**Entry-level robotic lawn mower, guided by a boundary wire**

**Who and why**
- We supply several garden brands with the same machine. They sell it to owners of small lawns who no longer want to mow.
- The brands reopen the price every year and compare us with rivals. This is a low-priced product, and cost comes first after safety.
- Each brand wants its own name and colour accents without new tools.

**Volume**
- 20,000 a year.

**What it must do**
- Keep a lawn of 600 m² cut by itself.
- Mow for 90 minutes on a charge, on an 18 V battery, at a mean draw of 30 W. Recharge within 2.5 hours.
- Cut at least 160 mm wide. The owner sets the height from 25 to 55 mm without tools.
- Climb slopes of 30%.
- Turn round in a passage 1 m wide.
- Survive roots and small stones.

**Size and mass**
- At most 620 x 410 x 260 mm.
- At most 9 kg with the battery.

**Environment**
- Outdoors all season, in sun, rain and wet clippings. Owners hose it down: IPX5.

**Safety**
- EN 50636-2-107.
- The owner can stop it by hand. It also stops when lifted, and reacts when it touches an obstacle.
- The blades stand still within 2 seconds of a stop.

**Must fit**
- Our existing boundary wire.
- Our existing dock. Its two sprung pins stand 34 mm apart, 115 mm above the lawn. They reach 40 mm beyond the face that the mower's nose meets, and give way by up to 15 mm. They supply 21 V and 1.3 A.

The designer's answer:

**What 600 m² asks of the drive and the battery**

I start with speed. At 0.35 m/s and a 180 mm cut, 90 minutes sweep 0.35 x 0.18 x 5,400 = 340 m². Three runs fit into a twelve-hour day, about 1,000 m², or 1.7 times the lawn, which leaves something for the overlaps of a mower that wanders at random. The energy is 30 W x 1.5 h = 45 Wh: five lithium-ion cells of 2.5 Ah in series.

The slope sizes the drive. At the 9 kg limit, a 30% slope pulls back with 25 N, and I allow 10 N for rolling on grass. On wheels of 101 mm radius that is 35 x 0.101 / 2 = 1.8 N m each. A bought 42 mm planetary gearmotor gives 2.5 N m rated and 6 peak at 33 rpm, which is 0.35 m/s. It is brushless, and its Hall sensors also measure distance.

**Turning in a metre**

A steered front axle is the obvious alternative to two separately driven wheels. With a wheelbase of 327 mm and 40 degrees of lock, its outer front corner sweeps a circle of about 1.28 m, too wide for the passage. Two driven rear wheels turn the mower about the middle of their axle. The nose is 405 mm ahead of it, so the circle is 0.81 m.

The nose rides on one castor. Two would be steadier, but each would need its own lift sensor. With a third of the weight on the nose and the centre of gravity 120 mm up, the single castor still lets the mower lean about 38 degrees before it tips.

The motors lie on the axle line, and the battery stands between their inner ends, where its weight presses on the driven wheels. The tyres carry two staggered rows of 24 spikes.

**A cutting head that gives way**

A rigid bar would be the cheapest cutter. But the rotor stores about 13 J at 2,800 rpm (half of 0.0003 kg m² x 293² per s²), and a bar would put all of that into a stone and the spindle. Three small blades swing freely on shoulder screws instead. Each weighs about 2.4 g, carries half a joule and folds back. They are stamped from 0.6 mm stainless 420, hardened and ground. Their corners sweep the 180 mm circle, 4 mm inside a slotted guard. A brushless motor of 0.15 N m turns the disc directly, on an aluminium hub.

For the height, I could raise the whole body on its wheels. The dock speaks against it: its pins stay at 115 mm, so the contacts and their port would have to be 30 mm taller. So only the head moves. A hand dial turns an acetal cam with a helical ramp of 50 mm a turn. Nine clicks, 36 degrees and 5 mm apart, run from 20 to 60 mm. The motor's cup only rests on the ramp by a steel pin, so sloped skids on the guard can lift it over a root from any setting. It slides on two 8 mm rods, 180 mm apart. The long sleeves have 0.6 mm of play over 43 mm, so the head tilts by 0.8 degrees at most before they guide it. That play also takes up the scatter of the mouldings.

**One dry box, with few ways in**

Sealing every motor and board separately would mean six housings, with sealed plugs between them. I put everything into one tub with one lid, closed by 18 screws on a rubber cord. What must move through the wall gets its own seal: lip seals on the wheel shafts and spindle, an O-ring on the dial, a bellows round the head. A membrane lets the air out that the bellows displaces. A sponge gasket closes the battery hatch underneath.

The safety signals need no hole at all. The stop button lowers a magnet in an open, drained sump of the lid, and Hall switches inside read it. The castor's stem drops 10 mm when the nose leaves the lawn and takes another magnet away from the tub's front wall. All these switches sit in one chain that must stay closed; opening it disables and brakes all motors without the controller.

**The shell as bumper**

A fixed shell with a separate bumper would sense only the front. I let the whole shell float on four rubber posts, with cups that stop it after 5 mm, and two Hall sensors read its shift. Dial, keys and stop button belong to the lid and show through the shell's opening, so no cable crosses to the moving part.

Skirt, hood and surround are separate mouldings in ASA, which stands sunlight. Thermoformed sheet would save on tools, but it can't form the post sockets and screw bosses inside. The brands' accents are small pieces: wheel inserts, the dial's pointer and the name plate. New colours need only other granulate or sheet, and a new name another print.

**Making 20,000**

This volume pays for steel moulds, so each large moulding gathers many functions. The tub is PP-GF30, stiff and indifferent to water. The lid is PC-ABS. Drive mounts, castor fork and disc are PA6-GF30 for strength. Moulding asks for draft, even walls and rounded inside corners, and for slides at the drive collars, vents and dock port. The two contacts are plated brass strips behind that port, 12 mm wide. In plastic, screws form their own threads, except where owners or service open a joint often: there I use metal inserts.

The lead of the nose board, which holds the wire pickups, runs along the tub's left wall, beside the charging lead from its cable gland. A fence keeps them off the head. The cutting motor's lead is gripped in a notch of its cup and has slack for the travel.

**Assembly and service**

The tub takes rods, bushes, gland, contacts, gearmotors, boards and the seal. The lid is built up on its own with keys, button and cam, and the head is hung on the cam through a gap in its ramp. Lid and head go down on to the rods together. Then come dial, battery, bellows, guard, disc, castor, wheels and shell. Blades and battery are reached from below. To open the box, the shell and dial come off, and the cam is turned to its gap so that the head stays in the tub.

**Check against the brief**

- Lawn of 600 m²: met on paper, by swept area; real coverage to be tested.
- 90 minutes at 18 V and 30 W: missed. 45 Wh is exactly enough with nothing over, but the charging circuit's blocking diode keeps even a new pack below its full 21 V, and an aged pack will fall further short. It needs larger cells, within the 2.5 hours of recharge; then to be tested.
- Recharge: 2.5 Ah / 1.3 A = 1.9 h plus the taper; to be tested.
- Cut: width met, 180 mm against 160. The cam gives heights of 20 to 60 mm; whether the head always sinks that far against the bellows is to be tested.
- Slope of 30%: torque met, 1.8 against 2.5 N m; grip on wet grass to be tested.
- Passage: met, 0.81 m of 1 m.
- Size: met, about 547 x 368 x 234 mm within 620 x 410 x 260. Mass: met, 8 kg of 9.
- IPX5, wet clippings, roots and stones: to be tested.
- Sun: ASA outside, but the lid's console lies open to it and needs a UV-stabilised PC-ABS; weathering to be tested.
- EN 50636-2-107: missed as long as a lifted tail doesn't stop the blades; the rest to be tested.
- Stop by hand, on touch and when the nose leaves the lawn: switches and sensors provided; their response to be tested.
- Stop when the tail alone is lifted: missed.
- Blade stop: 0.0003 x 293 / 2 = 0.044 N m on average, under a third of the motor's rating. Braking by shorted windings fades with speed, so to be tested.
- Dock: not shown yet. The contacts lie 31 mm behind the nose, so the pins are pressed 9 mm, or just over 14 of their 15 with the shell pushed back. Under 1 mm is left for the mouldings' scatter, so the contacts must move back by about 2 mm, and this is to be tested on the dock.
- Boundary wire: pickups provided; range to be tested.
- Brand accents: met without new tools.
- Volume: met with one set of moulds. The busiest make 40,000 shots a year, about 670 hours at a minute each.
- Cost: not costed; to be worked out before release, from quotes for moulds and bought parts.

One safety need is missed. Lifting only the tail leaves the castor down, and a tilt sensor that stays quiet on a 30% slope would let the axle rise 327 x 0.287 = 94 mm with the blades turning. The drive wheels are fixed to the tub, so before release the tail needs a part of its own that drops when it is lifted, with a switch in the stop chain. The model still lacks this part and its switch. To be worked out are its form, either sprung wheel drives or a feeler on the lawn behind the axle; the drop at which it trips, soon enough for a lift but not at every bump; how a feeler bears the tail's sideways sweep when the mower turns on the spot; and where a switch inside the tub can read it.

Some weak spots stay open. At the lowest cut I estimate that the bellows holds back 3.9 N of the head's 8.6 N, and friction on the rods eats into the rest; if the head hangs, the bellows needs more folds. Between its screws the lid may lift about 0.2 mm, which takes the seal's squeeze from 24 to 18%; should a hose get past it, the lid's rim must be stiffer.

design.py (build123d, millimetres) builds the pieces and their assembly, and ends with product, the parts list, where each made piece names the folder of its shop programs. Its other words: bodies: what moves as one, the first standing still; joins: how the copies of a body hold; joints: a tree, each at 0 in the pose drawn; stops: copies that meet at the end of a range; followers: pushed along until they touch; rolls: how it runs on the floor; springs: their two ends; cables: drawn only; order: each copy with the way it comes from, and how far; show: about six seconds of the product at work; along: threaded on before the wire is fixed; yearly: how many are made in a year; spec: the ratings, loads, sizes and flows of such a product; turn: leaves its place by turning; drives: what moves each axis. Part 1 of 3:

FILE: design.py
"""Boundary-wire robotic lawn mower for 600 m2: two driven rear wheels, one castor, a three-blade disc, a floating shell."""

import math
from functools import cache
from itertools import accumulate

from build123d import *

# x runs from the nose to the tail, 0 at the rear axle; the mower's left side is -y; the lawn is z = 0.

CUT, KEEP = Mode.SUBTRACT, Mode.INTERSECT
SIDES = (-1, 1)
DRAFT, SEAT_L = 1, 7.5  # a seat this long is moulded without draft
SHUT_OFF, GATE_ROOM = 4, 0.8  # the lean of faces on which a mould's halves shut, and the room left for a gate's vestige
CORNER_R, WALL_R = 1, 1.7  # inside corners of the mouldings: of thin walls and ribs, and of the thick walls of tub, lid, skirt and guard

# ---- Shell. One row a station, from the nose round to the tail: hem (x, y), then flare, valley, shoulder, crown and deck (x, y, z)
SHELL_ROWS = (
    ((-405, 0), (-404, 0, 62), (-400, 0, 72), (-395, 0, 139), (-356, 0, 169), (-303, 0, 190)),
    ((-403, 35), (-402, 35, 62), (-398, 35, 72), (-392, 34, 139), (-354, 38, 169), (-303, 42, 190)),
    ((-397, 68), (-396, 68, 62), (-392, 67, 73), (-385, 66, 141), (-348, 73, 170), (-299, 78, 190)),
    ((-395, 74), (-394, 74, 62), (-390, 73, 73), (-383, 72, 142), (-346, 80, 170), (-296, 83, 191)),
    ((-372, 118), (-371, 117, 63), (-368, 115, 74), (-363, 112, 146), (-326, 107, 177), (-273, 96, 200)),
    ((-326, 158), (-325, 157, 64), (-323, 154, 76), (-319, 149, 153), (-292, 130, 181), (-250, 103, 205)),
    ((-266, 180), (-266, 179, 65), (-265, 175, 78), (-264, 169, 159), (-250, 142, 186), (-226, 106, 208)),
    ((-215, 184), (-215, 183, 67), (-216, 179, 80), (-222, 173, 162), (-218, 144, 193), (-206, 106, 210)),
    ((-178, 184), (-178, 183, 76), (-183, 178, 90), (-195, 171, 167), (-195, 142, 200), (-189, 105, 212)),
    ((-150, 184), (-153, 182, 106), (-160, 172, 117), (-173, 162, 178), (-174, 136, 205), (-171, 102, 214)),
    ((-125, 184), (-130, 180, 148), (-141, 161, 152), (-152, 146, 193), (-152, 124, 211), (-150, 95, 216)),
    ((-95, 184), (-104, 179, 188), (-112, 145, 190), (-122, 128, 210), (-122, 108, 218), (-121, 86, 219)),
    ((-55, 184), (-60, 177, 219), (-68, 134, 213), (-71, 116, 223), (-70, 99, 225), (-68, 80, 225)),
    ((-5, 184), (-5, 176, 227), (-12, 128, 222), (-12, 111, 229), (-12, 94, 230), (-12, 76, 230)),
    ((45, 180), (45, 172, 217), (36, 119, 222), (30, 102, 229), (22, 87, 231), (13, 71, 231)),
    ((95, 168), (93, 161, 194), (70, 105, 220), (56, 88, 227), (41, 75, 231), (27, 60, 231)),
    ((130, 148), (125, 144, 172), (86, 82, 218), (69, 68, 226), (51, 56, 231), (33, 43, 231)),
    ((143, 86), (138, 84, 174), (93, 48, 219), (74, 39, 227), (55, 32, 231), (36, 23, 231)),
    ((144, 0), (139, 0, 175), (95, 0, 219), (75, 0, 227), (56, 0, 232), (37, 0, 231)),
)
STEPS = 3  # points from one row to the next
SHELL_MID_X, LOFT_FOOT_Z, HEM_Z = -130, 40, 47
SHOULDER_R = 9
PANEL_SINK = (0, 0, 0, 0, 3, 4)  # the bonnet's middle panel lies this much lower, line by line
SKIRT_WALL, RECESS_WALL, HOOD_PROUD, HOOD_SUNK, HOOD_GAP = 3.8, 2.8, 0.9, 1.9, 0.15
ARCH = ((-99, HEM_Z), (-109, 75), (-114, 105), (-111, 138), (-100, 167), (-79, 194), (-50, 212), (-15, 220), (18, 217), (50, 204), (85, 183), (112, 167), (150, 160))
ARCH_Y, TAIL_X, TAIL_Y, TAIL_Z = 160, 55, 116, 89  # the tail panel hangs between the wheels
PORT, PORT_BEVEL = ((24, 89), (39, 121), (31, 131)), 3.5  # half of the charging port: y, z
HOOD_EDGE = (  # runs of the seam between hood and skirt, from the nose to the tail
    ((-378, 0, 150), (-378, 16, 150), (-379, 32, 149), (-381, 46, 146)),
    ((-381, 46, 146), (-386, 55, 139), (-388, 62, 130), (-385, 74, 124)),
    ((-385, 74, 124), (-377, 93, 125), (-363, 115, 127), (-347, 133, 129), (-327, 147, 132), (-305, 158, 135)),
    ((-305, 158, 135), (-288, 166, 126), (-270, 171, 115)),
    ((-270, 171, 115), (-235, 176, 118), (-198, 176, 121)),
    ((-198, 176, 121), (-187, 175, 127), (-178, 172, 137), (-162, 162, 161), (-142, 147, 186), (-120, 136, 201), (-90, 129, 213), (-50, 126, 221),
     (0, 121, 225), (37, 112, 225), (57, 100, 225), (77, 77, 223), (85, 50, 222), (88, 20, 222), (88, 0, 222)),
)
VENTS = (  # corners in x, z
    ((-291, 138), (-260, 144), (-251, 125), (-267, 123), (-274, 126)),
    ((-254, 145), (-228, 148), (-225, 128), (-245, 126)),
    ((-222, 149), (-183, 154), (-191, 134), (-199, 129), (-219, 128)),
)
RAIN_SLOT = (73, 81, 58)  # from x, to x, half width
HOOD_SCREWS = ((-335, 45, 162), (-255, 130, 179), (-140, 118, 201), (-20, 96, 219), (52, 80, 219))  # x, y, seat
SURROUND_SCREWS = ((-290, 40, 179), (-192, 98, 202), (34, 20, 222))
CUP_FLOOR, GATE_PAD = 2.2, (35, 0, 229.6)  # the pad lies under the surround

# ---- Surround of the console. One row a station: foot, brow and rim (x, y), and the lip (x, y, z)
SURROUND_ROWS = (
    ((-315, 0), (-309, 0), (-265, 0), (-238, 0, 200)),
    ((-313, 45), (-307, 44), (-264, 34), (-237, 28, 200)),
    ((-310, 73), (-303, 70), (-261, 55), (-235, 44, 200)),
    ((-302, 87), (-296, 83), (-256, 65), (-231, 52, 200)),
    ((-278, 99), (-276, 97), (-246, 72), (-224, 57, 200)),
    ((-230, 108), (-230, 107), (-218, 81), (-205, 62, 201)),
    ((-190, 110), (-190, 109), (-188, 85), (-185, 65, 201)),
    ((-168, 108), (-168, 107), (-168, 85), (-168, 66, 202)),
    ((-146, 98), (-146, 97), (-146, 81), (-146, 66, 203)),
    ((-121, 88), (-121, 87), (-121, 76), (-121, 66, 204)),
    ((-65, 83), (-65, 82), (-65, 72), (-65, 63, 209)),
    ((-10, 80), (-10, 79), (-10, 69), (-12, 59, 213)),
    ((12, 77), (12, 76), (8, 66), (2, 55, 214)),
    ((28, 66), (27, 65), (19, 57), (11, 47, 215)),
    ((38, 44), (37, 44), (25, 39), (15, 32, 215)),
    ((42, 0), (41, 0), (27, 0), (17, 0, 215)),
)
BROW_X, BROW_Z, BROW_SLOPE, SURROUND_WALL = -309, 201, 0.11, 2.4
RIB_FIELD = ((-303, 0), (-301, 45), (-296, 70), (-286, 84), (-266, 94), (-226, 101), (-220, 87), (-249, 77), (-261, 68), (-266, 54), (-269, 0))
RIB_PITCH, RIB_W, RIB_H = 5, 1.4, 0.5
BAND_Z, BAND_STEPS = 195, 8  # the band across the brow's front: its top, and how many points it reaches to each side
PLATE_X, PLATE_SIZE, PLATE_R, PLATE_T, PLATE_PAD = -286, (16, 106), 1.5, 0.8, 1.4

# ---- Tub and lid
TUB_FRONT, TUB_REAR, TUB_HALF, TUB_R = -305, 82, 114, (60, 22)
RIM_Z, FLOOR_Z, BAY_Z, TUB_WALL, TUB_DRAFT = 140, 92, 50, 3.5, 1.5
FLANGE_W, FLANGE_T, SHELF_T = 6.5, 5.5, 3.5
CORD_D, GROOVE_AT, GROOVE_W, GROOVE_DEEP = 3.4, 1.8, 4.4, 2.6  # the cord is soft, 50 Shore A
LID_SCREWS = [(x, s * y) for x, y in ((-315, 23), (-313, 70), (-288, 109), (-245, 124), (-184, 124), (-116, 124), (-48, 124), (54, 124), (92, 32)) for s in SIDES]  # closer where the lid is flat
LID_WALL, CONSOLE_Z, CONSOLE_FRONT, STEP_Z, STEP_X, STEP_HALF = 3.5, 195, -247, 205, (-66, 75), 60
POSTS = [(x, s * y) for x, y in ((-205, 137), (105, 72)) for s in SIDES]
POST_D, POST_H, POST_PLATE, SHELL_FLOAT, POST_CUP_Z = 15, 30, 1.5, 5, 173
SHELL_SWAY = 0.85  # degrees about the rear posts' middle, when the front posts meet their cups
BUMP_MAGNET, BUMP_MAGNET_SIZE = (-283, 0, 147), (15, 6)  # north down
BUMP_SENSORS = [(BUMP_MAGNET[0] + 9, s * 9) for s in SIDES]  # a bump of 2.5 mm moves their sum by 85 mV, or, from the side, their difference by 90 mV
PACK_X, PACK_SIZE, PACK_Z, WELL_TOP = 8, (101, 44, 70), 54, 124
PACK_LEAD_X, PACK_SOCKET = -34, (8, 10, 7)
HATCH_SCREWS = [(x, s * 35) for x in (-28, 44) for s in SIDES]
HATCH_SIZE, HATCH_R, HATCH_T, GASKET_W, GASKET_T, GASKET_GAP = (120, 60), 8, 3, 5, 3, 2  # closed-cell EPDM sponge, which about 150 N squeezes by a third
PAD_SIZE, PAD_R, PAD_Z, PAD_T = (92, 38), 4, 2.6, 5
GLAND_AT, GLAND_HOLE, GLAND_SEAT = (-301.5, -54, 109), 12.2, 22  # for a cable gland M12 x 1.5; seat and nose shelf leave room for a socket spanner
LOOM_Y, LOOM_CLIP_X, SHEATH_AT = -105.5, -266, (-355, -39, GLAND_AT[2])
VENT_AT, VENT_D = (-275, 45), 29  # passes the 350 cm3 that the bellows moves
SCREW_RING = (1, 0.8)  # cord of the O-ring that seals a screw's hole, and the depth of its recess

# ---- Boards
BOARD_T, BOARD_CORNER, BOARD_HOLE = 1.6, 2, 3.2
MAIN_Z, MAIN_X, MAIN_HALF, MAIN_NOTCH = 135, (-38, 72), 80, (-26, 9)
MAIN_TOWERS = [(x, s * 72) for x in (-32, 62) for s in SIDES]
MAIN_STUDS = [(-14, s * 18) for s in SIDES]
FRONT_Z, FRONT_X, FRONT_HALF, FRONT_TONGUE = 120, (-292, -262), 72, (-300, 8)
FRONT_SCREWS = [(-277, s * 44) for s in SIDES]
PANEL_Z, PANEL_X, PANEL_HALF = 179.9, (-122, -47), 52
PANEL_SCREWS = [(x, s * 46) for x in (-116, -76) for s in SIDES]
MAIN_PLUGS = {"left motor": (-18, -50), "right motor": (-18, 50), "battery": (2, 0), "cutter": (22, 70), "charge": (22, -71), "front": (42, -71), "panel": (44, 70)}
FRONT_PLUG, PANEL_PLUG, RAIN_PLUG = (-268, -25), (-54, 37), (-54, -30)

# ---- Console
KEYPAD_X, KEYPAD_SIZE, KEYPAD_R, KEYPAD_T = -93, (48, 94), 6, 0.15
DISPLAY_X, DISPLAY_SIZE, DISPLAY_R, DISPLAY_T = -100, (21, 70), 4, 1.5
KEYS, KEY_HOLE = [(-78, y) for y in (-33, -11, 11, 33)], (12, 18)  # power, start, home, OK
BANK_ROWS, BANK_Y = ((-135, 0.8), (-56, 9.6)), (49, 55, 61)  # the banks beside the keypad: x and height; inner foot, crest and outer foot
STOP_ROWS = ((205.5, -56, 11, 40), (215.5, -51, 8, 33), (223.5, -47, -2, 26))  # z, from x, to x, half width
STOP_PIN, STOP_FLOOR, STOP_WALL, STOP_SWING = (17, 0, 207.5), 200, 2.2, 4.3  # hinge
STOP_PIN_D, STOP_LUG_BORE, STOP_EYE, STOP_EAR_Y = 3, 2.97, 3.2, (12, 15.6)
STOP_SPRING_X, STOP_DRAIN = -28, (17, 23)
STOP_MAGNET, STOP_MAGNET_SIZE = (-41, 19, 189.5), (8, 4)  # north up
STOP_SENSORS = [(STOP_MAGNET[0] - 8.5, STOP_MAGNET[1] + s * 2) for s in SIDES]  # 6.5 mT holds both on; the field is gone after 2.5 of the magnet's 4.3 mm
SUMP_X, SUMP_HALF, SUMP_Z, SUMP_WALL, GUTTER_W, GUTTER_FALL = (-48.5, -31), 7.5, 181, 2, 5, 4
STOP_SPRING = {"wire": 0.8, "outer": 10, "active_coils": 6, "free_length": 28, "fitted_length": STOP_ROWS[-1][0] - STOP_WALL - STOP_FLOOR}
RAIN_PINS, ELECTRODE_D = [(RAIN_SLOT[0] + 2.5, s * 5) for s in SIDES], 3  # in a dish under the shell's slot
RAIN_BAY, DISH_X, DISH_HALF, DISH_H = (84.5, 15), (69.5, 81), 11, 2
ELECTRODE = [(0, -13), (1.2, -13), (ELECTRODE_D / 2, -12.6), (ELECTRODE_D / 2, 0), (2.6, 0), (2.8, 0.2), (2.8, 0.8), (2.2, 1.5), (0, 1.5)]

# ---- Height dial and cutting head, drawn at its highest
HEAD_X, BLADE_Z, CUT_D, LIFT, FLOAT = -175, 60, 180, 40, 5
DIAL_D, DIAL_Z, DIAL_H, DIAL_FLUTES, DIAL_STEP, DIAL_MARKS = 70, 198, 22, 40, 36, 9
DIAL_TURN, CAP_R, CAP_T = DIAL_STEP * (DIAL_MARKS - 1), 23, 1.2
JOURNAL_D, JOURNAL_Z = 12, 200
SPINDLE_TOP = JOURNAL_Z + SEAT_L
SPINDLE_GATE_X = -3.9  # the cam's gate, on the spindle's end; the dial has a pocket over it
SPINDLE_GROOVE = (10, JOURNAL_Z - 1.4, JOURNAL_Z - 0.1)  # for an E-clip DIN 6799: diameter, from, to
BEARING_Z = SPINDLE_GROOVE[1] + 0.05  # the lid's face on which that clip carries cam and head
DIAL_RING, DIAL_RING_BORE, DIAL_RING_Z = (JOURNAL_D, 2), 15.2, BEARING_Z - 3  # O-ring 12 x 2, greased, in a recess of the lid
LEAD_IN = (0.5, 1.5)  # across and along, 18 degrees (ISO 3601-2): on each edge that this ring is pushed over
DETENT_R, DETENT_D, DETENT_Z, DETENT_FLOOR, DETENT_CHEEK = 27.5, 5, 198, 185, 4.8
DETENT_SPRING = {"wire": 0.6, "outer": 4.8, "active_coils": 8, "free_length": 14.5, "fitted_length": 11.1}
CAM_LEAD, CAM_R, CAM_OVER, RAMP_T = LIFT * 360 / DIAL_TURN, (23.5, 26, 34), 12, 3
CARRIER_Z, CARRIER_R, CARRIER_WALL = (93, 182), 43, 3
FOLLOWER_Z, FOLLOWER_R, FOLLOWER_D, FOLLOWER_L = 177, 27, 5, 30
ROD_Y, ROD_D, ROD_Z, ROD_L, SLEEVE_BORE, SLEEVE_L = 90, 8, 91, 100, 8.6, 43  # the rods are greased; both sleeves hold the head level, so that it doesn't jam on a stone to one side
SLEEVE_MOUTH, ROD_SOCKET = 1.5, 8.7  # the sleeves are drilled in one jig; their play, and that of the lid's sockets, takes up the mouldings' scatter across the mower
ARM_L, ARM_HALF, ARM_SPREAD, ARM_DEEP, ARM_WEB = 60, 5, 20, 21, 3.4  # the carrier's arms, from a rod's axis: length, half width there, and each web's angle, depth and width
CROTCH, CROTCH_R = 8.7, 4  # how far from that axis the two webs part
WELL_R, WELL_Z, WELL_HOLE_R = 77, 116, 47.5
CLAMP_R, CLAMP_SCREWS, GUARD_SCREW_R, CUTTER_SCREW_R = 71.5, 8, 31, 17
GUARD_R, GUARD_Z, COMB_FROM, COMB_STEP = CUT_D / 2 + 4, BLADE_Z - 5, 130, 10
SKID_ANGLE, SKID_T, SKID_TOP, SKID_REACH, SKIDS = 40, 2.8, FLOOR_Z - FLOAT - 1, 122, 5  # they all end short of the castor's circle, so the outer ones are longer and flatter
BEAD_D, BEAD_R, BEAD_GROOVE, BELLOWS_GAP, BEAD_LIP = 3, (39, 64.2), 3.9, 2.3, 0.6  # each end of the bellows is a round bead in a groove
CLAMP_T, CLAMP_DEEP = 4.4, 10
FOLD_T, FOLD_R, FOLDS = 0.8, (46, 59.5), 9  # of EPDM of 50 Shore A: thin and many enough for the head's own weight to draw them out
CUTTER_D, CUTTER_L, CUTTER_SHAFT = 42, 60, 8
HUB_Z, HUB_D, HUB_T, HUB_BOSS, HUB_SPIGOT, HUB_SCREW_R, SET_SCREW_Z = 71, 44, 6, (20, 14), (14, 2.5), 15, 10
HUB_SEAT, HUB_PILOT, HUB_HOLE, SHAFT_TAP = 1, 7.8, 4.3, 11  # the shaft ends on the floor of the hub's bore, and a screw draws it there
DISC_D, DISC_T, DISC_Z, DISC_CROWN_R, PIVOT_R = 150, 3, 61, 26, 65
BLADE_L, BLADE_W, BLADE_T, BLADE_EYE, BLADE_BEVEL = 35, 18, 0.6, 6.3, 20
BLADE_REACH = 24.5  # from the pivot; its corners sweep the 180 mm cut
PIVOT_HEAD, PIVOT_SHOULDER, PIVOT_THREAD, PIVOT_KEY = (9, 2.6), (6, 1.2), (4, 0.7, 6), (2.5, 2)
PIVOT_RELIEF = (3.1, 1)

# ---- Wheels and their drives. A wheel's own z points outward, 0 at its face
WHEEL_R, TREAD_R, WHEEL_W, WHEEL_Y, SPIKES = 101, 92.5, 40, 179, 24
WHEEL_TURN = 98  # where the first spoke stands
DRUM_R, DRUM_TAPER, WEB_Z, WEB_T, RIB_Z = 86, 0.4, -9, 3.5, -19
COVER_R, RING_R, COVER_FLOOR, COVER_ROOF, COVER_WALL, SPOKES = 86, 89.5, -5, -2.3, 2, 5
SPOKE_HALF, SPOKE_TAPER, POCKET_R, POCKET_IN, POCKET_FLANK = 8.6, 0.076, 78, 22, 3.5
HOOK_X, HOOK_W, HOOK_Y, HOOK_T, BARB, BARB_RAMP = 45, 8, 12.3, 1.6, 0.8, 0.65
WINDOW = ((27, HOOK_Y), (65, HOOK_Y), (63, 22), (29, 31), (22, 20))
MOUNT_Y, MOUNT_T, MOUNT_SCREW_R, COLLAR_R = 122, 4, 32, (24, 28)
GEAR_D, GEAR_L, CAN_L, GEAR_SCREW_R, SHAFT_D, SHAFT_FLATS = 42, 48, 42, 17.5, 12, 8
SHAFT_L = WHEEL_Y + WEB_Z - WEB_T - MOUNT_Y

# ---- Castor and charging contacts
CASTOR_X, TRAIL, CASTOR_R, CASTOR_W = -343, 16, 33, 30
SOCKET_Z, STEM_D, STEM_Z, COLLAR, NECK, CASTOR_DROP = 92, 7.9, (70, 155), (14, 2), (10, 4), 10
NECK_Z = SOCKET_Z - 1 - COLLAR[1] - NECK[1]
FORK_Z, FORK_IN, FORK_OUT, AXLE_D, AXLE_BORE, AXLE_L = 74, 16.5, 20.5, 6, 6.15, 45
STEM_GROOVE, AXLE_GROOVE = (7, RIM_Z + CASTOR_DROP + 0.95, RIM_Z + CASTOR_DROP + 1.95), (5, -0.6 - 2 * FORK_OUT, 0.2 - 2 * FORK_OUT)  # for E-clips DIN 6799: diameter, from, to
LIFT_MAGNET, LIFT_MAGNET_SIZE, LIFT_POST_D, LIFT_POST_Z = (-312.5, 0, 120), (10, 5), 13.4, 126  # north down
LIFT_SENSOR = (-297.3, 0)  # 12 mT less the bump magnet's 5 holds it on while the castor stands on the lawn; the field is gone after 6.5 mm of drop
CONTACT_AT, CONTACT_W, CONTACT_T = (-365, 17, 128), 12, 1.5
CONTACT_FOOT, CONTACT_DROP, CONTACT_R, CONTACT_HOLE, CONTACT_PIN = (11, 9), 28, 1.5, 3.2, (7, 2.6)

# ---- Cable gland M12 x 1.5
CABLE_GLAND_D = 12  # entry thread, major diameter
CABLE_GLAND_TL = 8  # length of the entry thread, from the hexagon
CABLE_GLAND_RING = 1  # sealing ring under the hexagon, squeezed
CABLE_GLAND_S = 15  # spanner size of body and dome nut
CABLE_GLAND_H = 21  # height above the panel, tightened
CABLE_GLAND_HEX = 5.0  # top of the body's hexagon above the panel
CABLE_GLAND_NECK = 12.4  # neck inside the dome nut
CABLE_GLAND_SEAL = 9.8  # outside of the seal
CABLE_GLAND_CMAX = 7  # thickest cable
CABLE_GLAND_NS = 18  # spanner size of the locknut
CABLE_GLAND_NT = 5  # thickness of the locknut
CABLE_GLAND_PANEL = 2  # panel between sealing ring and locknut, as drawn


# ---------------------------------------------------------------- features that many pieces share

def around(radius, count, start=0, x=0):
    """Points evenly spaced on a circle."""
    return [(x + radius * math.cos(a), radius * math.sin(a)) for a in (math.radians(start + 360 * k / count) for k in range(count))]


def both(rows):
    """Each (x, y, ...) on the left and on the right."""
    return [(x, s * y, *rest) for x, y, *rest in rows for s in SIDES]


def outline(points, plane=Plane.XY, radius=0):
    """A polygon as a sketch, with rounded corners if a radius is given."""
    if sum(a[0] * b[1] - a[1] * b[0] for a, b in zip(points, [*points[1:], points[0]])) < 0:
        points = points[::-1]
    with BuildSketch(plane) as sketch:
        Polygon(*points, align=None)
        if radius:
            fillet(sketch.vertices(), radius)
    return sketch.sketch


def plan(x0, x1, half, z, front_r, rear_r=None, y=0):
    """A rectangle with round corners, level at height z."""
    rear_r = rear_r or front_r
    corners = ((x1 - rear_r, half - rear_r, rear_r), (x0 + front_r, half - front_r, front_r), (x0 + front_r, front_r - half, front_r), (x1 - rear_r, rear_r - half, rear_r))
    arcs = [Edge.make_circle(r, Plane((u, y + v, z), x_dir=(1, 0, 0), z_dir=(0, 0, 1)), 90 * k, 90 * k + 90) for k, (u, v, r) in enumerate(corners)]
    return Sketch([Face(Wire([edge for a, b in zip(arcs, arcs[1:] + arcs[:1]) for edge in (a, Edge.make_line(a @ 1, b @ 0))]))])


def panel(x, size, radius, grow, z):
    """A rounded rectangle centred on x, grown all round."""
    return plan(x - size[0] / 2 - grow, x + size[0] / 2 + grow, size[1] / 2 + grow, z, radius + grow)


def turned(profile, x=0, y=0):
    """The solid that a profile of (r, z) makes about an upright axis."""
    return Pos(x, y) * Solid.revolve(outline(profile, Plane.XZ).face(), 360, Axis.Z)


def peg(x, y, z0, z1, d, draft=DRAFT):
    """A round boss or core pin, d across at z0, that narrows by its draft toward z1."""
    plane, length = Plane((x, y, z0), x_dir=(1, 0, 0), z_dir=(0, 0, z1 - z0)), abs(z1 - z0)
    if not draft:
        return Solid.make_cylinder(d / 2, length, plane)
    return Solid.make_cone(d / 2, d / 2 - length * math.tan(math.radians(draft)), length, plane)


def pegs(points, z0, z1, d, draft=DRAFT):
    return [peg(x, y, z0, z1, d, draft) for x, y, *_ in points]


def sealed_holes(points, face, back, screw):
    """Clearance holes, each with a recess for an O-ring in the face that the motor lies on."""
    cord, depth = SCREW_RING
    return pegs(points, face, back, screw + 0.4, 0) + pegs(points, face, face + math.copysign(depth, back - face), screw + 2 * cord + 0.4, 0)


def rib(x0, x1, y0, y1, z0, z1, draft=0.6):
    """A rib or pad with its root at z0, drafted toward z1."""
    lean = abs(z1 - z0) * math.tan(math.radians(draft))
    (x0, x1), (y0, y1) = sorted((x0, x1)), sorted((y0, y1))
    ends = [Wire.make_polygon([(x0 + k, y0 + k, z), (x1 - k, y0 + k, z), (x1 - k, y1 - k, z), (x0 + k, y1 - k, z)]) for z, k in ((z0, 0), (z1, lean))]
    return Solid.make_loft(ends, ruled=True) if draft else Solid.make_box(x1 - x0, y1 - y0, abs(z1 - z0), Plane((x0, y0, min(z0, z1))))


def block(x0, x1, y0, y1, z0, z1):
    return rib(x0, x1, y0, y1, z0, z1, 0)


def rod(start, way, length, d):
    return Solid.make_cylinder(d / 2, length, Plane(start, z_dir=way))


def prism(sketch, *way):
    return Solid.extrude(sketch.face(), way)


def between(*sketches):
    """The ruled solid through some sketches."""
    return Solid.make_loft([s.face().outer_wire() for s in sketches], ruled=True)


def polar(shape, count, start=0):
    return [Rot(Z=start + 360 * k / count) * shape for k in range(count)]


def inside_corners(part, *levels):
    """The edges at which two faces meet in a hollow corner; with levels, only those that lie flat at one of these heights."""
    sides = {}
    for face in part.faces():
        for edge in face.edges():
            sides.setdefault(edge, []).append(face)

    def level(edge):
        return not levels or any(all(abs(v.Z - z) < 0.01 for v in edge.vertices()) for z in levels)

    def hollow(edge, first, second):
        middle = edge @ 0.5
        return first.normal_at(middle).cross(second.normal_at(middle)).dot(edge % 0.5) < -0.4
    return ShapeList(edge for edge, faces in sides.items() if len(faces) == 2 and level(edge) and hollow(edge, *faces))


# ---------------------------------------------------------------- the sculpted shell

@cache
def lines_through(rows):
    """Each column of the rows as the right half of a symmetric line: its (point, tangent) pairs, and their distances."""
    gaps = [sum(map(math.dist, a, b)) / len(a) for a, b in zip(rows, rows[1:])]
    knots = [0, *accumulate(gaps)]
    spots = [knots[k] + gaps[k] * i / STEPS for k in range(len(gaps)) for i in range(STEPS)] + knots[-1:]
    across = lambda half: [(0, half[1][1] / gaps[0], 0), (0, -half[-2][1] / gaps[-1], 0)]
    curves = [Edge.make_spline(list(half), across(half), parameters=knots, scale=False).geom_adaptor() for half in zip(*rows)]
    return [[(Vector(c.Value(s)), Vector(c.DN(s, 1))) for s in spots] for c in curves], spots


def sunk(lines, depth):
    """The lines moved depth(line, point) into the surface that they span, mitred at each crease."""
    def moved(i, k):
        point, tangent = lines[i][k]
        faces = [tangent.cross(lines[j + 1][k][0] - lines[j][k][0]).normalized() for j in (max(i - 1, 0), min(i, len(lines) - 2))]
        return point + (faces[0] + faces[1]) * (depth(i, k) / (1 + faces[0].dot(faces[1])))
    return [[moved(i, k) for k in range(len(line))] for i, line in enumerate(lines)]


def hoop(half, spots, breaks):
    """The closed wire through a half line and its mirror image, with an edge from break to break."""
    points, at, middle = [Vector(p.X, -p.Y, p.Z) for p in half[:0:-1]] + half, [-s for s in spots[:0:-1]] + spots, len(half) - 1
    cuts = sorted({0, 2 * middle, *(middle + s * STEPS * b for b in breaks for s in SIDES)})
    return Wire([Edge.make_spline(points[a:b + 1], parameters=at[a:b + 1]) for a, b in zip(cuts, cuts[1:])])


def bow(start, corner, end):
    """Five lines that round the corner between two others."""
    return [[p * (1 - t) ** 2 + q * (2 * t * (1 - t)) + r * t ** 2 for p, q, r in zip(start, corner, end)] for t in (0, 0.25, 0.5, 0.75, 1)]


def set_back(corner, toward, radius):
    return [p + (q - p) * min(0.4, radius / (q - p).length) for p, q in zip(corner, toward)]


def lofted(runs, spots, breaks):
    return [face for run in runs for face in Shell.make_loft([hoop(line, spots, breaks) for line in run], ruled=len(run) == 2).faces()]


def sewn(faces):
    solid = Solid(Shell(faces))
    return solid if solid.volume > 0 else Solid(solid.wrapped.Reversed())


@cache
def skin(depth, cove=0):
    """The faces of the shell's form, this deep under its outside, and their hem; cove rounds the crease over the hem."""
    lines, spots = lines_through(tuple(((*row[0], LOFT_FOOT_Z), *row[1:]) for row in SHELL_ROWS))
    hem, flare, valley, shoulder, crown, deck = sunk(lines, lambda i, k: depth + PANEL_SINK[i] * min(1, max(0, 3 - k / STEPS)))
    hem = [Vector(p.X, p.Y, LOFT_FOOT_Z) for p in hem]
    low, high = set_back(shoulder, valley, SHOULDER_R), set_back(shoulder, crown, SHOULDER_R)
    inner = [Vector(SHELL_MID_X + (p.X - SHELL_MID_X) * 0.8, p.Y * 0.6, p.Z) for p in deck]
    middle = [Vector(SHELL_MID_X + (p.X - SHELL_MID_X) * 0.5, p.Y * 0.3, 210 - depth) for p in deck]
    below, above = set_back(flare, hem, cove), set_back(flare, valley, cove)
    crease = [bow(below, flare, above)] if cove else []
    runs, breaks = [(hem, below), *crease, (above, valley), (valley, low), bow(low, shoulder, high), bow(high, crown, deck), (deck, inner), (inner, middle)], (2, 3, 8, 14)
    return lofted(runs, spots, breaks) + [Face(hoop(middle, spots, breaks))], hoop(hem, spots, breaks)


@cache
def under(depth, cove=0):
    """All that lies under the shell's form at this depth."""
    faces, hem = skin(depth, cove)
    return sewn(faces + [Face(hem)])


def layer(outer, inner):
    """The wall between two depths of the shell's form."""
    return sewn(skin(outer)[0] + skin(inner)[0] + [Face(skin(outer)[1], [skin(inner)[1]])])


def deck_z(x, y):
    return max(point.Z for point, _ in under(0).find_intersection_points(Axis((x, y, 300), (0, 0, -1))))


def hood_funnel(lift=0):
    """The funnel that rises from inside the mower through the hood's seam."""
    def section(z):
        spread = lambda p, s: (SHELL_MID_X + (p[0] - SHELL_MID_X) * (k := (z - LOFT_FOOT_Z) / (p[2] - LOFT_FOOT_Z)), s * p[1] * k, z + lift)
        right = [[spread(p, 1) for p in run] for run in HOOD_EDGE]
        left = [[spread(p, -1) for p in run[::-1]] for run in HOOD_EDGE[::-1]]
        return Wire([Edge.make_spline(run) for run in (left[-1] + right[0][1:], *right[1:], *left[:-1])])
    return Solid.make_loft([section(70), section(260)], ruled=True)


def wheel_arch(side):
    with BuildSketch(Plane.XZ) as arch:
        with BuildLine():
            edge = Spline(ARCH)
            Polyline(edge @ 1, (ARCH[-1][0], 0), (ARCH[0][0], 0), edge @ 0)
        make_face()
    return Pos(0, side * TAIL_Y) * prism(arch.sketch, 0, side * 120, 0) - block(-200, TAIL_X, 0, side * ARCH_Y, -10, 300)


def hem_cuts():
    """What is open under the skirt: below the hem, under the tail, and both wheel arches."""
    return [block(-500, 250, -260, 260, -10, HEM_Z), block(TAIL_X + 10, 250, -TAIL_Y - 5, TAIL_Y + 5, -5, TAIL_Z), *map(wheel_arch, SIDES)]


def port_cut():
    """The charging port, bevelled toward the outside."""
    def section(x, grow):
        edge = outline(list(PORT) + [(-y, z) for y, z in PORT[::-1]], Plane.YZ.offset(x), 3)
        return Face(edge.wire().offset_2d(grow))
    return between(section(-380, 0.01), section(-392.5, 0.2), section(-401, PORT_BEVEL), section(-460, PORT_BEVEL + 1))


def vent_cuts(side):
    """The three windows on one side of the hood, chamfered toward the outside."""
    cuts = []
    for corners in VENTS:
        x, z = (sum(v) / len(corners) for v in zip(*corners))
        wall_y = 174 - max(0, -240 - x) * 0.17
        sizes = [(wall_y - 9, 0.72), (wall_y + 7, 1.16), (240, 1.3)]
        cuts.append(between(*(outline([(x + (u - x) * (0.5 + k / 2), z + (v - z) * k) for u, v in corners], Plane.XZ.offset(-side * y), 1.2) for y, k in sizes)))
    return cuts


def rain_slot(past=0):
    x0, x1, half = RAIN_SLOT
    return prism(plan(x0, x1 + past, half, 205, 3), 0, 0, 40)


def brow_z(x):
    """The surround's top: a slope that levels out at the back."""
    return BROW_Z + BROW_SLOPE * (x - BROW_X) - 0.00045 * max(0, x + 70) ** 2


@cache
def surround_lines(depth):
    """Foot, brow, rim and lip of the surround, this deep under its outside."""
    lines, spots = lines_through(tuple(((*foot, brow_z(foot[0]) - 5), (*brow, brow_z(brow[0])), (*rim, brow_z(rim[0])), lip) for foot, brow, rim, lip in SURROUND_ROWS))
    if depth:
        outer = surround_lines(0)[0]
        foot, brow, rim, lip = sunk([[(p, t) for p, (_, t) in zip(line, old)] for line, old in zip(outer, lines)], lambda i, k: depth)
        return [[Vector(p.X, p.Y, q.Z) for p, q in zip(foot, outer[0])], brow, rim, lip], spots
    foot, brow, rim, lip = ([p for p, _ in line] for line in lines)
    return [[Vector(p.X, p.Y, deck_z(p.X, p.Y) - 0.8) for p in foot], *([Vector(p.X, p.Y, brow_z(p.X)) for p in line] for line in (brow, rim)), lip], spots


def surround_wall(runs):
    return lofted(runs, surround_lines(0)[1], (3, 9))


def surround_hole(line, depth):
    """An upright opening on the plan of one of the surround's lines."""
    lines, spots = surround_lines(depth)
    return Solid.extrude(Face(hoop([Vector(p.X, p.Y, 160) for p in lines[line]], spots, (3, 9))), (0, 0, 90))


def brow_plane(lift=0):
    return Plane((BROW_X, 0, BROW_Z), x_dir=(1, 0, BROW_SLOPE), z_dir=(-BROW_SLOPE, 0, 1)).offset(lift)


def plate_outline(lift, grow=0):
    return brow_plane(lift) * panel(PLATE_X - BROW_X, PLATE_SIZE, PLATE_R, grow, 0)


@cache
def skirt_form():
    """The skirt's outside, with the recess that the hood lies in."""
    with BuildPart() as form:
        add(under(0))
        add(hood_funnel(), mode=CUT)
        add([under(HOOD_SUNK + HOOD_GAP), peg(*GATE_PAD, GATE_PAD[2] - 2, 6, -10)])
    return form.part


def screw_cups():
    return [peg(x, y, z, 245, 8, -DRAFT) for x, y, z in both(HOOD_SCREWS + SURROUND_SCREWS)]


def make_skirt():
    post_z, seats = RIM_Z + POST_H, both(HOOD_SCREWS + SURROUND_SCREWS)
    (x, y, magnet_z), (magnet_d, magnet_h) = BUMP_MAGNET, BUMP_MAGNET_SIZE
    with BuildPart() as hangers:
        add([peg(x, y, z - CUP_FLOOR, 240, 12.4, -DRAFT) for x, y, z in seats])
        add(pegs(POSTS, post_z, 240, 9.8, -0.6) + [peg(x, y, magnet_z, 240, magnet_d + 4, -0.6)])
        add([Pos(x, y) * Rot(Z=a) * rib(0.1 - POST_D / 2, POST_D / 2 - 0.1, -0.8, 0.8, post_z, 240, -0.6) for x, y in POSTS for a in (0, 90)])
        add(pegs(POSTS, post_z, post_z + 9, 5, 0) + pegs(POSTS, post_z, 240, 4.9, 0.6) + [peg(x, y, magnet_z, magnet_z + magnet_h, magnet_d + 0.2, 0), peg(x, y, magnet_z, 240, magnet_d - 0.8, 0.6)], mode=CUT)
        add(under(2.5), mode=KEEP)
    with BuildPart() as room:
        add(under(SKIRT_WALL, WALL_R))
        add(hood_funnel(-3), mode=CUT)
        add(under(HOOD_SUNK + HOOD_GAP + RECESS_WALL))
    with BuildPart() as skirt:
        add(skirt_form())
        add(room.part, mode=CUT)
        add(hem_cuts(), mode=CUT)
        add(hangers.part)
        add([port_cut(), rain_slot(), surround_hole(2, 3)], mode=CUT)
        add(screw_cups() + [peg(x, y, z - 5, z + 1, 3.3, 0) for x, y, z in seats], mode=CUT)
    return skirt.part


def make_hood():
    with BuildPart() as bosses:
        add([peg(x, y, z, 240, 6.6, -DRAFT) for x, y, z in both(HOOD_SCREWS)])
        add(under(0.3), mode=KEEP)
    with BuildPart() as hood:
        add(layer(-HOOD_PROUD, HOOD_SUNK))
        add(hood_funnel(0.5), mode=KEEP)
        add(bosses.part)
        add([surround_hole(0, -0.5), rain_slot(20), *vent_cuts(-1), *vent_cuts(1)], mode=CUT)
        add([peg(x, y, z, z + 8, 2.3, 0) for x, y, z in both(HOOD_SCREWS)], mode=CUT)
    return hood.part


def brow_band():
    """The band that stands on the ledge across the surround's front."""
    foot, brow, _, _ = surround_lines(0)[0]

    def section(k):
        a, b = (Vector(line[abs(k)].X, math.copysign(line[abs(k)].Y, k), line[abs(k)].Z) for line in (foot, brow))
        low = a.Z + 0.27 * (b.Z - a.Z)
        return Wire.make_polygon([(a.X + (b.X - a.X) * t, a.Y + (b.Y - a.Y) * t, z) for t, z in ((0.24, low), (0.36, BAND_Z - 0.6), (0.86, BAND_Z + 0.4), (0.5, low))])
    return Solid.make_loft([section(k) for k in range(-BAND_STEPS, BAND_STEPS + 1)])


def make_surround():
    foot, brow, rim, lip = surround_lines(0)[0]
    inner = surround_lines(SURROUND_WALL)[0]
    edges = [set_back(brow, foot, 3), set_back(brow, rim, 3), set_back(rim, brow, 2), set_back(rim, lip, 2)]
    ledge = [Vector(p.X + (q.X - p.X) * 0.06, p.Y + (q.Y - p.Y) * 0.06, p.Z + (q.Z - p.Z) * 0.3) for p, q in zip(foot, edges[0])]
    riser = [p + (q - p) * 0.42 for p, q in zip(foot, edges[0])]
    runs = [(foot, ledge), (ledge, riser), (riser, edges[0]), bow(edges[0], brow, edges[1]), edges[1:3], bow(edges[2], rim, edges[3]), (edges[3], lip)]
    coves = [set_back(inner[a], inner[b], CORNER_R) for a, b in ((2, 3), (2, 1), (1, 2), (1, 0))]
    runs += [(lip, inner[3]), (inner[3], coves[0]), bow(coves[0], inner[2], coves[1]), coves[1:3], bow(coves[2], inner[1], coves[3]), (coves[3], inner[0]), (inner[0], foot)]
    with BuildSketch(brow_plane(-1)) as ribs:
        with Locations(Rot(Z=45)):
            with GridLocations(0, RIB_PITCH, 1, 61):
                Rectangle(400, RIB_W)
        field = [(x - BROW_X, y) for x, y in RIB_FIELD]
        add(outline(field + [(x, -y) for x, y in field[-2:0:-1]]), mode=KEEP)
    with BuildPart() as surround:
        add(sewn(surround_wall(runs)))
        add(brow_band())
        extrude([f for f in ribs.sketch.faces() if f.area > 4], amount=1 + RIB_H, dir=brow_plane().z_dir)
        add(between(plate_outline(-1, 1.2), plate_outline(PLATE_PAD, 0.3)))
        add([peg(x, y, z, brow_z(x) - 1, 6.6, -DRAFT) for x, y, z in both(SURROUND_SCREWS)])
        add([peg(x, y, z, brow_z(x) - 2, 2.3, 0) for x, y, z in both(SURROUND_SCREWS)], mode=CUT)
    return surround.part


def make_name_plate():
    with BuildPart() as plate:
        with BuildSketch():
            RectangleRounded(*PLATE_SIZE, PLATE_R)
        extrude(amount=PLATE_T)
    return plate.part


# ---------------------------------------------------------------- chassis

def tub_plan(grow, z):
    return plan(TUB_FRONT - grow, TUB_REAR + grow, TUB_HALF + grow, z, TUB_R[0] + grow, TUB_R[1] + grow)


def band(inner, outer, z0, z1):
    """A strip that follows the tub's rim."""
    return prism(tub_plan(outer, z0) - tub_plan(inner, z0), 0, 0, z1 - z0)


def tub_form(inset):
    """The tub's outside, or its room: deep over the battery, shallow over the disc."""
    lean = math.tan(math.radians(TUB_DRAFT))
    step = [(-400, FLOOR_Z + inset), (-73 + inset, FLOOR_Z + inset), (-63 + inset, BAY_Z + inset), (200, BAY_Z + inset), (200, 0), (-400, 0)]
    with BuildPart() as form:
        add(between(tub_plan(-inset, RIM_Z), tub_plan(-inset - 100 * lean, RIM_Z - 100)))
        extrude(outline(step, Plane.XZ, 8), amount=200, both=True, mode=CUT)
        floor = [f for f in form.faces() if f.normal_at().Z < -0.1]
        fillet([e for f in floor for e in f.edges() if sum(e in g.edges() for g in floor) == 1], 6.5 - inset)
    return form.part


def mount_plane(side):
    return Plane((0, side * MOUNT_Y, WHEEL_R), x_dir=(1, 0, 0), z_dir=(0, side, 0))


def tower(x, y, floor, top, hollow=False):
    """A board's post, cored from underneath, or that core."""
    rise = (top - 13 - floor) * math.tan(math.radians(DRAFT))
    if hollow:
        return turned([(0, floor - 1), (3.6 + rise, floor - 1), (3.6, top - 13), (0, top - 13)], x, y)
    return turned([(0, floor + 1), (6 + rise, floor + 1), (6, top - 10.5), (3.4, top - 10), (3.2, top), (0, top)], x, y)


def battery_well(grow, z0):
    length, width, _ = PACK_SIZE
    sizes = [(z, 0.5 + grow + (WELL_TOP - z) * math.tan(math.radians(DRAFT))) for z in (z0, WELL_TOP + grow)]
    return between(*(plan(PACK_X - length / 2 - g, PACK_X + length / 2 + g, width / 2 + g, z, 3 + g) for z, g in sizes))


def gland_port(length):
    """The gland's hole, and its flat seat on the outside."""
    return rod(GLAND_AT, (1, 0, 0), CABLE_GLAND_PANEL + 3, GLAND_HOLE) + rod(GLAND_AT, (-1, 0, 0), length, GLAND_SEAT)


def clamp_screws(x=0):
    return around(CLAMP_R, CLAMP_SCREWS, 180 / CLAMP_SCREWS, x)

def make_tub():
    floor, shelf, well_top = FLOOR_Z + TUB_WALL, RIM_Z - SHELF_T, WELL_Z + TUB_WALL
    clamp, rods = clamp_screws(HEAD_X), [(HEAD_X, s * ROD_Y) for s in SIDES]
    towers = [(*at, BAY_Z, MAIN_Z) for at in MAIN_TOWERS] + [(*at, FLOOR_Z, FRONT_Z) for at in FRONT_SCREWS]
    contacts, mount_screws, socket = both([CONTACT_AT]), around(MOUNT_SCREW_R, 4, 45), ROD_D / 2 - 0.03
    (gland_x, gland_y, gland_z), (pin_x, pin_hole) = GLAND_AT, CONTACT_PIN
    cup, lift_x, nut = POST_D + 2 * SHELL_FLOAT, LIFT_MAGNET[0], CABLE_GLAND_NS / 2 + 0.1
    with BuildPart() as tub:
        add(tub_form(0))
        add(tub_form(TUB_WALL), mode=CUT)
        # rim, with the lid's screw bosses, the carrying handle and the drained cups in which the shell's posts give every way
        add(band(-2, FLANGE_W, RIM_Z - FLANGE_T, RIM_Z))
        fillet(inside_corners(tub.part, RIM_Z - FLANGE_T), WALL_R)
        add(pegs(LID_SCREWS, RIM_Z, shelf, 13, 0) + pegs(LID_SCREWS, shelf, RIM_Z - 14, 8.4))
        add([prism(plan(TUB_REAR + 3, 122, 89, shelf, 1, 14), 0, 0, SHELF_T)] + [prism(plan(x - 18, x + 18, 18.5, shelf, 8, y=y * 0.985), 0, 0, SHELF_T) for x, y in POSTS[:2]])
        add([rib(118.5, 121.8, -56, 56, shelf, 112)] + [rib(TUB_REAR - 2.5, 120, s * 53, s * 55.8, shelf, 118) for s in SIDES])
        fillet(inside_corners(tub.part).filter_by_position(Axis.X, 100, 120).filter_by_position(Axis.Y, -54, 54), CORNER_R)
        add(pegs(POSTS, POST_CUP_Z, RIM_Z, cup + 5, -0.6))
        add(pegs(POSTS, RIM_Z + POST_H, RIM_Z, cup, 0.6) + pegs(POSTS, RIM_Z + POST_H, POST_CUP_Z + 1, cup, -0.6), mode=CUT)
        fillet(inside_corners(tub.part, RIM_Z), 0.8 * CORNER_R)
        add(pegs(POSTS, RIM_Z, shelf, 4.4, 0) + [peg(x + 9.8, y, RIM_Z, shelf, 3, 0) for x, y in POSTS], mode=CUT)
        # nose shelf, with the castor's socket, the lift arm's guide and the seats of the charging contacts
        add(prism(plan(-372, TUB_FRONT - 3, 33, shelf, 2.5, 1), 0, 0, SHELF_T))
        cheek = lambda z, k, s: outline([(x, s * y) for x, y in ((TUB_FRONT + 3 - k, 29.4 + k), (TUB_FRONT + 3 - k, 32.8 - k), (-369 + k, 32.8 - k), (-369 + k, 29.4 + k))], Plane.XY.offset(z))
        add([between(cheek(shelf, 0, s), cheek(SOCKET_Z, 0.5, s)) for s in SIDES])
        fillet([e for e in inside_corners(tub.part).filter_by_position(Axis.X, -372, TUB_FRONT + 3) if 29 < abs(e.center().Y) < 30], CORNER_R)
        add([peg(CASTOR_X, 0, shelf, SOCKET_Z, 17.4, 0.6), rib(CASTOR_X - 1.5, CASTOR_X + 1.5, -31, 31, shelf, 119)] + pegs(contacts, shelf, CONTACT_AT[2], 7.4))
        fillet(tub.edges(Select.NEW), CORNER_R)
        add([rib(CASTOR_X + 6.5, lift_x - 8, -1.5, 1.5, shelf, 97), peg(lift_x, 0, shelf, 97, LIFT_POST_D + 7.6, 0.6)])
        add([peg(lift_x, 0, RIM_Z - FLANGE_T - 0.5, 96, LIFT_POST_D + 0.7, -0.6), rib(SHEATH_AT[0] - 4, SHEATH_AT[0] + 4, -38, -24, SOCKET_Z - 1, gland_z + 4, 2)], mode=CUT)
        add([b for x, y, z in contacts for b in (rib(x, x + pin_x + 3, y - 1.6, y + 1.6, shelf, z), peg(x + pin_x, y, z, z - 2, pin_hole - 0.2))])
        add(turned([(0, SOCKET_Z), (5, SOCKET_Z), (5, SOCKET_Z + 9.2), (4.7, SOCKET_Z + 9.2), (4.4, 114), (4.7, RIM_Z - 9.2), (5, RIM_Z - 9.2), (5, RIM_Z), (0, RIM_Z)], CASTOR_X), mode=CUT)
        # wells of the bellows and the battery, board posts, bosses and floor ribs
        add([turned([(0, FLOOR_Z + 1), (WELL_R + TUB_WALL + 0.5, FLOOR_Z + 1), (WELL_R + TUB_WALL, well_top), (0, well_top)], HEAD_X), battery_well(3, BAY_Z + 1)])
        fillet(inside_corners(tub.part, floor, BAY_Z + TUB_WALL), WALL_R)
        bosses = [tower(*t) for t in towers] + pegs(MAIN_STUDS, WELL_TOP + 2, MAIN_Z, 6.8) + pegs(clamp, well_top - 1, WELL_Z + 12, 7.4)
        bosses += pegs(rods, floor - 1, CARRIER_Z[1] - SLEEVE_L - LIFT, 15) + pegs(rods, FLOOR_Z + 1, ROD_Z - 3, 15) + pegs(HATCH_SCREWS, BAY_Z + 1, BAY_Z + 12, 10.4)
        ribs = [rib(x - 1.2, x + 1.2, s * 25, s * 109.6, BAY_Z + 2, 76) for x in (-12, 12, 30) for s in SIDES]
        ribs += [rib(-302, HEAD_X - WELL_R - 2, -1.2, 1.2, floor - 1, 104), rib(HEAD_X + WELL_R + 2, -72, -1.2, 1.2, floor - 1, 108)]
        add(bosses + ribs)
        fillet(tub.edges(Select.NEW), CORNER_R)
        add([turned([(0, FLOOR_Z - 1), (WELL_R + 0.5, FLOOR_Z - 1), (WELL_R, WELL_Z), (WELL_HOLE_R, WELL_Z), (WELL_HOLE_R - 0.1, well_top + 1), (0, well_top + 1)], HEAD_X), battery_well(0, BAY_Z - 1)], mode=CUT)
        fillet(inside_corners(tub.part, WELL_Z, WELL_TOP), 1.2 * CORNER_R)
        add([tower(*t, hollow=True) for t in towers] + [peg(x, y, top, top - 9, 2.4, 0) for x, y, _, top in towers] + pegs(MAIN_STUDS, MAIN_Z, MAIN_Z - 9, 2.4, 0), mode=CUT)
        add(pegs(clamp, WELL_Z, WELL_Z + 9.5, 2.4, 0) + pegs(HATCH_SCREWS, BAY_Z, BAY_Z + 9, 5, 0) + pegs(contacts, CONTACT_AT[2], CONTACT_AT[2] + 9.7, 2.4, 0), mode=CUT)
        add([turned([(0, ROD_Z), (socket, ROD_Z), (socket, ROD_Z + SEAT_L), (socket + 1, ROD_Z + SEAT_L + 1), (0, ROD_Z + SEAT_L + 1)], *at) for at in rods] + pegs(LID_SCREWS, RIM_Z, RIM_Z - 11.5, 2.9, 0), mode=CUT)
        add([band(GROOVE_AT - GROOVE_W / 2, GROOVE_AT + GROOVE_W / 2, RIM_Z - GROOVE_DEEP, RIM_Z), peg(PACK_LEAD_X, 0, WELL_TOP - 1, WELL_TOP + 4, 14, 0)], mode=CUT)
        fillet(inside_corners(tub.part, RIM_Z - GROOVE_DEEP), 0.8 * CORNER_R)
        # the charging lead's gland, with a pocket that holds its locknut, the lead's clip, and the fence that keeps the looms off the cutting head
        add([rib(gland_x, gland_x + CABLE_GLAND_PANEL + 0.05, gland_y - 13, gland_y + 13, floor - 1, gland_z + 13), rib(HEAD_X - 15, HEAD_X + 15, LOOM_Y + 4.5, LOOM_Y + 6.9, floor - 1, 131)])
        add([rib(gland_x + 1.5, gland_x + 7, gland_y + s * nut, gland_y + s * (nut + 2.4), floor - 1, gland_z + 4) for s in SIDES])
        add(rib(gland_x + 1.5, gland_x + 7, gland_y - 1.5, gland_y + 1.5, floor - 1, gland_z - 10.5))
        add([rib(LOOM_CLIP_X - 3, LOOM_CLIP_X + 3, gland_y + s * 2.2, gland_y + s * 4.6, floor - 1, gland_z + 3) for s in SIDES])
        add(gland_port(5), mode=CUT)
        # collars of the wheel drives
        add([mount_plane(s) * peg(0, 0, 0, -11, 2 * COLLAR_R[1], -DRAFT) for s in SIDES])
        fillet(tub.edges(Select.NEW), CORNER_R)
        add([mount_plane(s) * b for s in SIDES for b in pegs(mount_screws, 0, -11, 8.6, -DRAFT)])
        add([mount_plane(s) * b for s in SIDES for b in [peg(0, 0, 0, -16, 2 * COLLAR_R[0], 0.6), *pegs(mount_screws, 0, -10, 2.9, 0)]], mode=CUT)
    return tub.part


def console_form(inset):
    """The lid's dome, or its room."""
    lean, z0, top = math.tan(math.radians(2.5)), RIM_Z + (-5 if inset else 1), CONSOLE_Z - inset
    rows = [(z, 2.4 + inset + (z - RIM_Z) * lean) for z in (z0, top)]
    with BuildPart() as form:
        add(between(*(plan(CONSOLE_FRONT + k - 4, TUB_REAR - k, TUB_HALF - k, z, 78 - k, TUB_R[1] - k) for z, k in rows)))
        fillet(form.edges().group_by(Axis.Z)[-1], 4.5 - inset)
        add(between(plan(STEP_X[0] + inset - 2, STEP_X[1] - inset - 2.5, STEP_HALF - inset + 2, top - 3, 14 - inset), plan(STEP_X[0] + inset + 4, STEP_X[1] - inset - 3, STEP_HALF - inset - 3, STEP_Z - inset, 10 - inset)))
    return form.part


def rain_bay(inset, z0):
    """The bay at the lid's back that carries the rain electrodes' dish, or its room."""
    (x, half), top = RAIN_BAY, STEP_Z - inset if inset else STEP_Z + DISH_H
    lean = lambda z: inset + (z - RIM_Z) * math.tan(math.radians(DRAFT))
    return between(*(plan(DISH_X[0] - 2.5 - (top - z) / 20, x - lean(z), half - lean(z), z, 1, 5 - inset) for z in (z0, top)))


def bank(side, cored=False):
    """A bank that runs forward from the step beside the keypad, or the groove that cores it."""
    inner, crest, outer = BANK_Y

    def section(x, height):
        z = CONSOLE_Z + height
        corners = [(inner, CONSOLE_Z - 0.5), (crest - 1, z), (crest + 1.5, z), (outer, CONSOLE_Z - 0.5)]
        if cored:
            corners = [(inner + 2.5, CONSOLE_Z - LID_WALL - 0.5), (crest - 0.5, z - 3.3), (crest + 1, z - 3.3), (outer - 2.5, CONSOLE_Z - LID_WALL - 0.5)]
        return outline([(side * y, z) for y, z in corners], Plane.YZ.offset(x))
    return between(*(section(*row) for row in BANK_ROWS))


def stop_sump(wall):
    """The sump that the stop magnet dips into, with a floor that sheds grit into a gutter to the lid's back; with a wall, their outside."""
    (front, back), y, end = SUMP_X, STOP_MAGNET[1], TUB_REAR - (6 if wall else 0)
    top, floor, edge = STEP_Z + (-1.5 if wall else 1), SUMP_Z - wall, y + SUMP_HALF
    flare = math.tan(math.radians(DRAFT)) * (top - floor + GUTTER_FALL)

    def trough(side_view, y0, y1):
        across = [(y0 - wall, floor - GUTTER_FALL), (y1 + wall, floor - GUTTER_FALL), (y1 + wall + flare, top), (y0 - wall - flare, top)]
        return prism(outline(side_view, Plane.XZ), 0, 60, 0) & prism(outline(across, Plane.YZ.offset(-60)), 150, 0, 0)
    sump = [(front - wall - flare, top), (front - wall, floor + 5.5 + 0.6 * wall), (front + 5.5 - 0.4 * wall, floor), (back + wall, floor - 0.4), (back + wall + flare, top)]
    gutter = [(back - 6, top), (back - 6, floor - 0.1), (end, floor - GUTTER_FALL + 0.1), (end, top)]
    return trough(sump, y - SUMP_HALF, edge) + trough(gutter, edge - GUTTER_W - 0.5, edge - 0.5)


def stop_tray(grow, z0):
    _, x0, _, half = STOP_ROWS[0]
    return between(*(plan(x0 - 1 - k, STOP_PIN[0] + 11 + k, half + 1 + k, z, 4 + k) for z, k in ((z0, grow), (STEP_Z - grow / 2, grow + 0.3))))


def rod_socket(x, y):
    """The lid's socket for a guide rod, with a lead-in."""
    r, mouth, ceiling = ROD_SOCKET / 2, CARRIER_Z[1] + FLOAT, CONSOLE_Z - LID_WALL
    return turned([(0, mouth - 1), (r + 0.9, mouth - 1), (r, mouth + 1), (r, ceiling), (0, ceiling)], x, y)
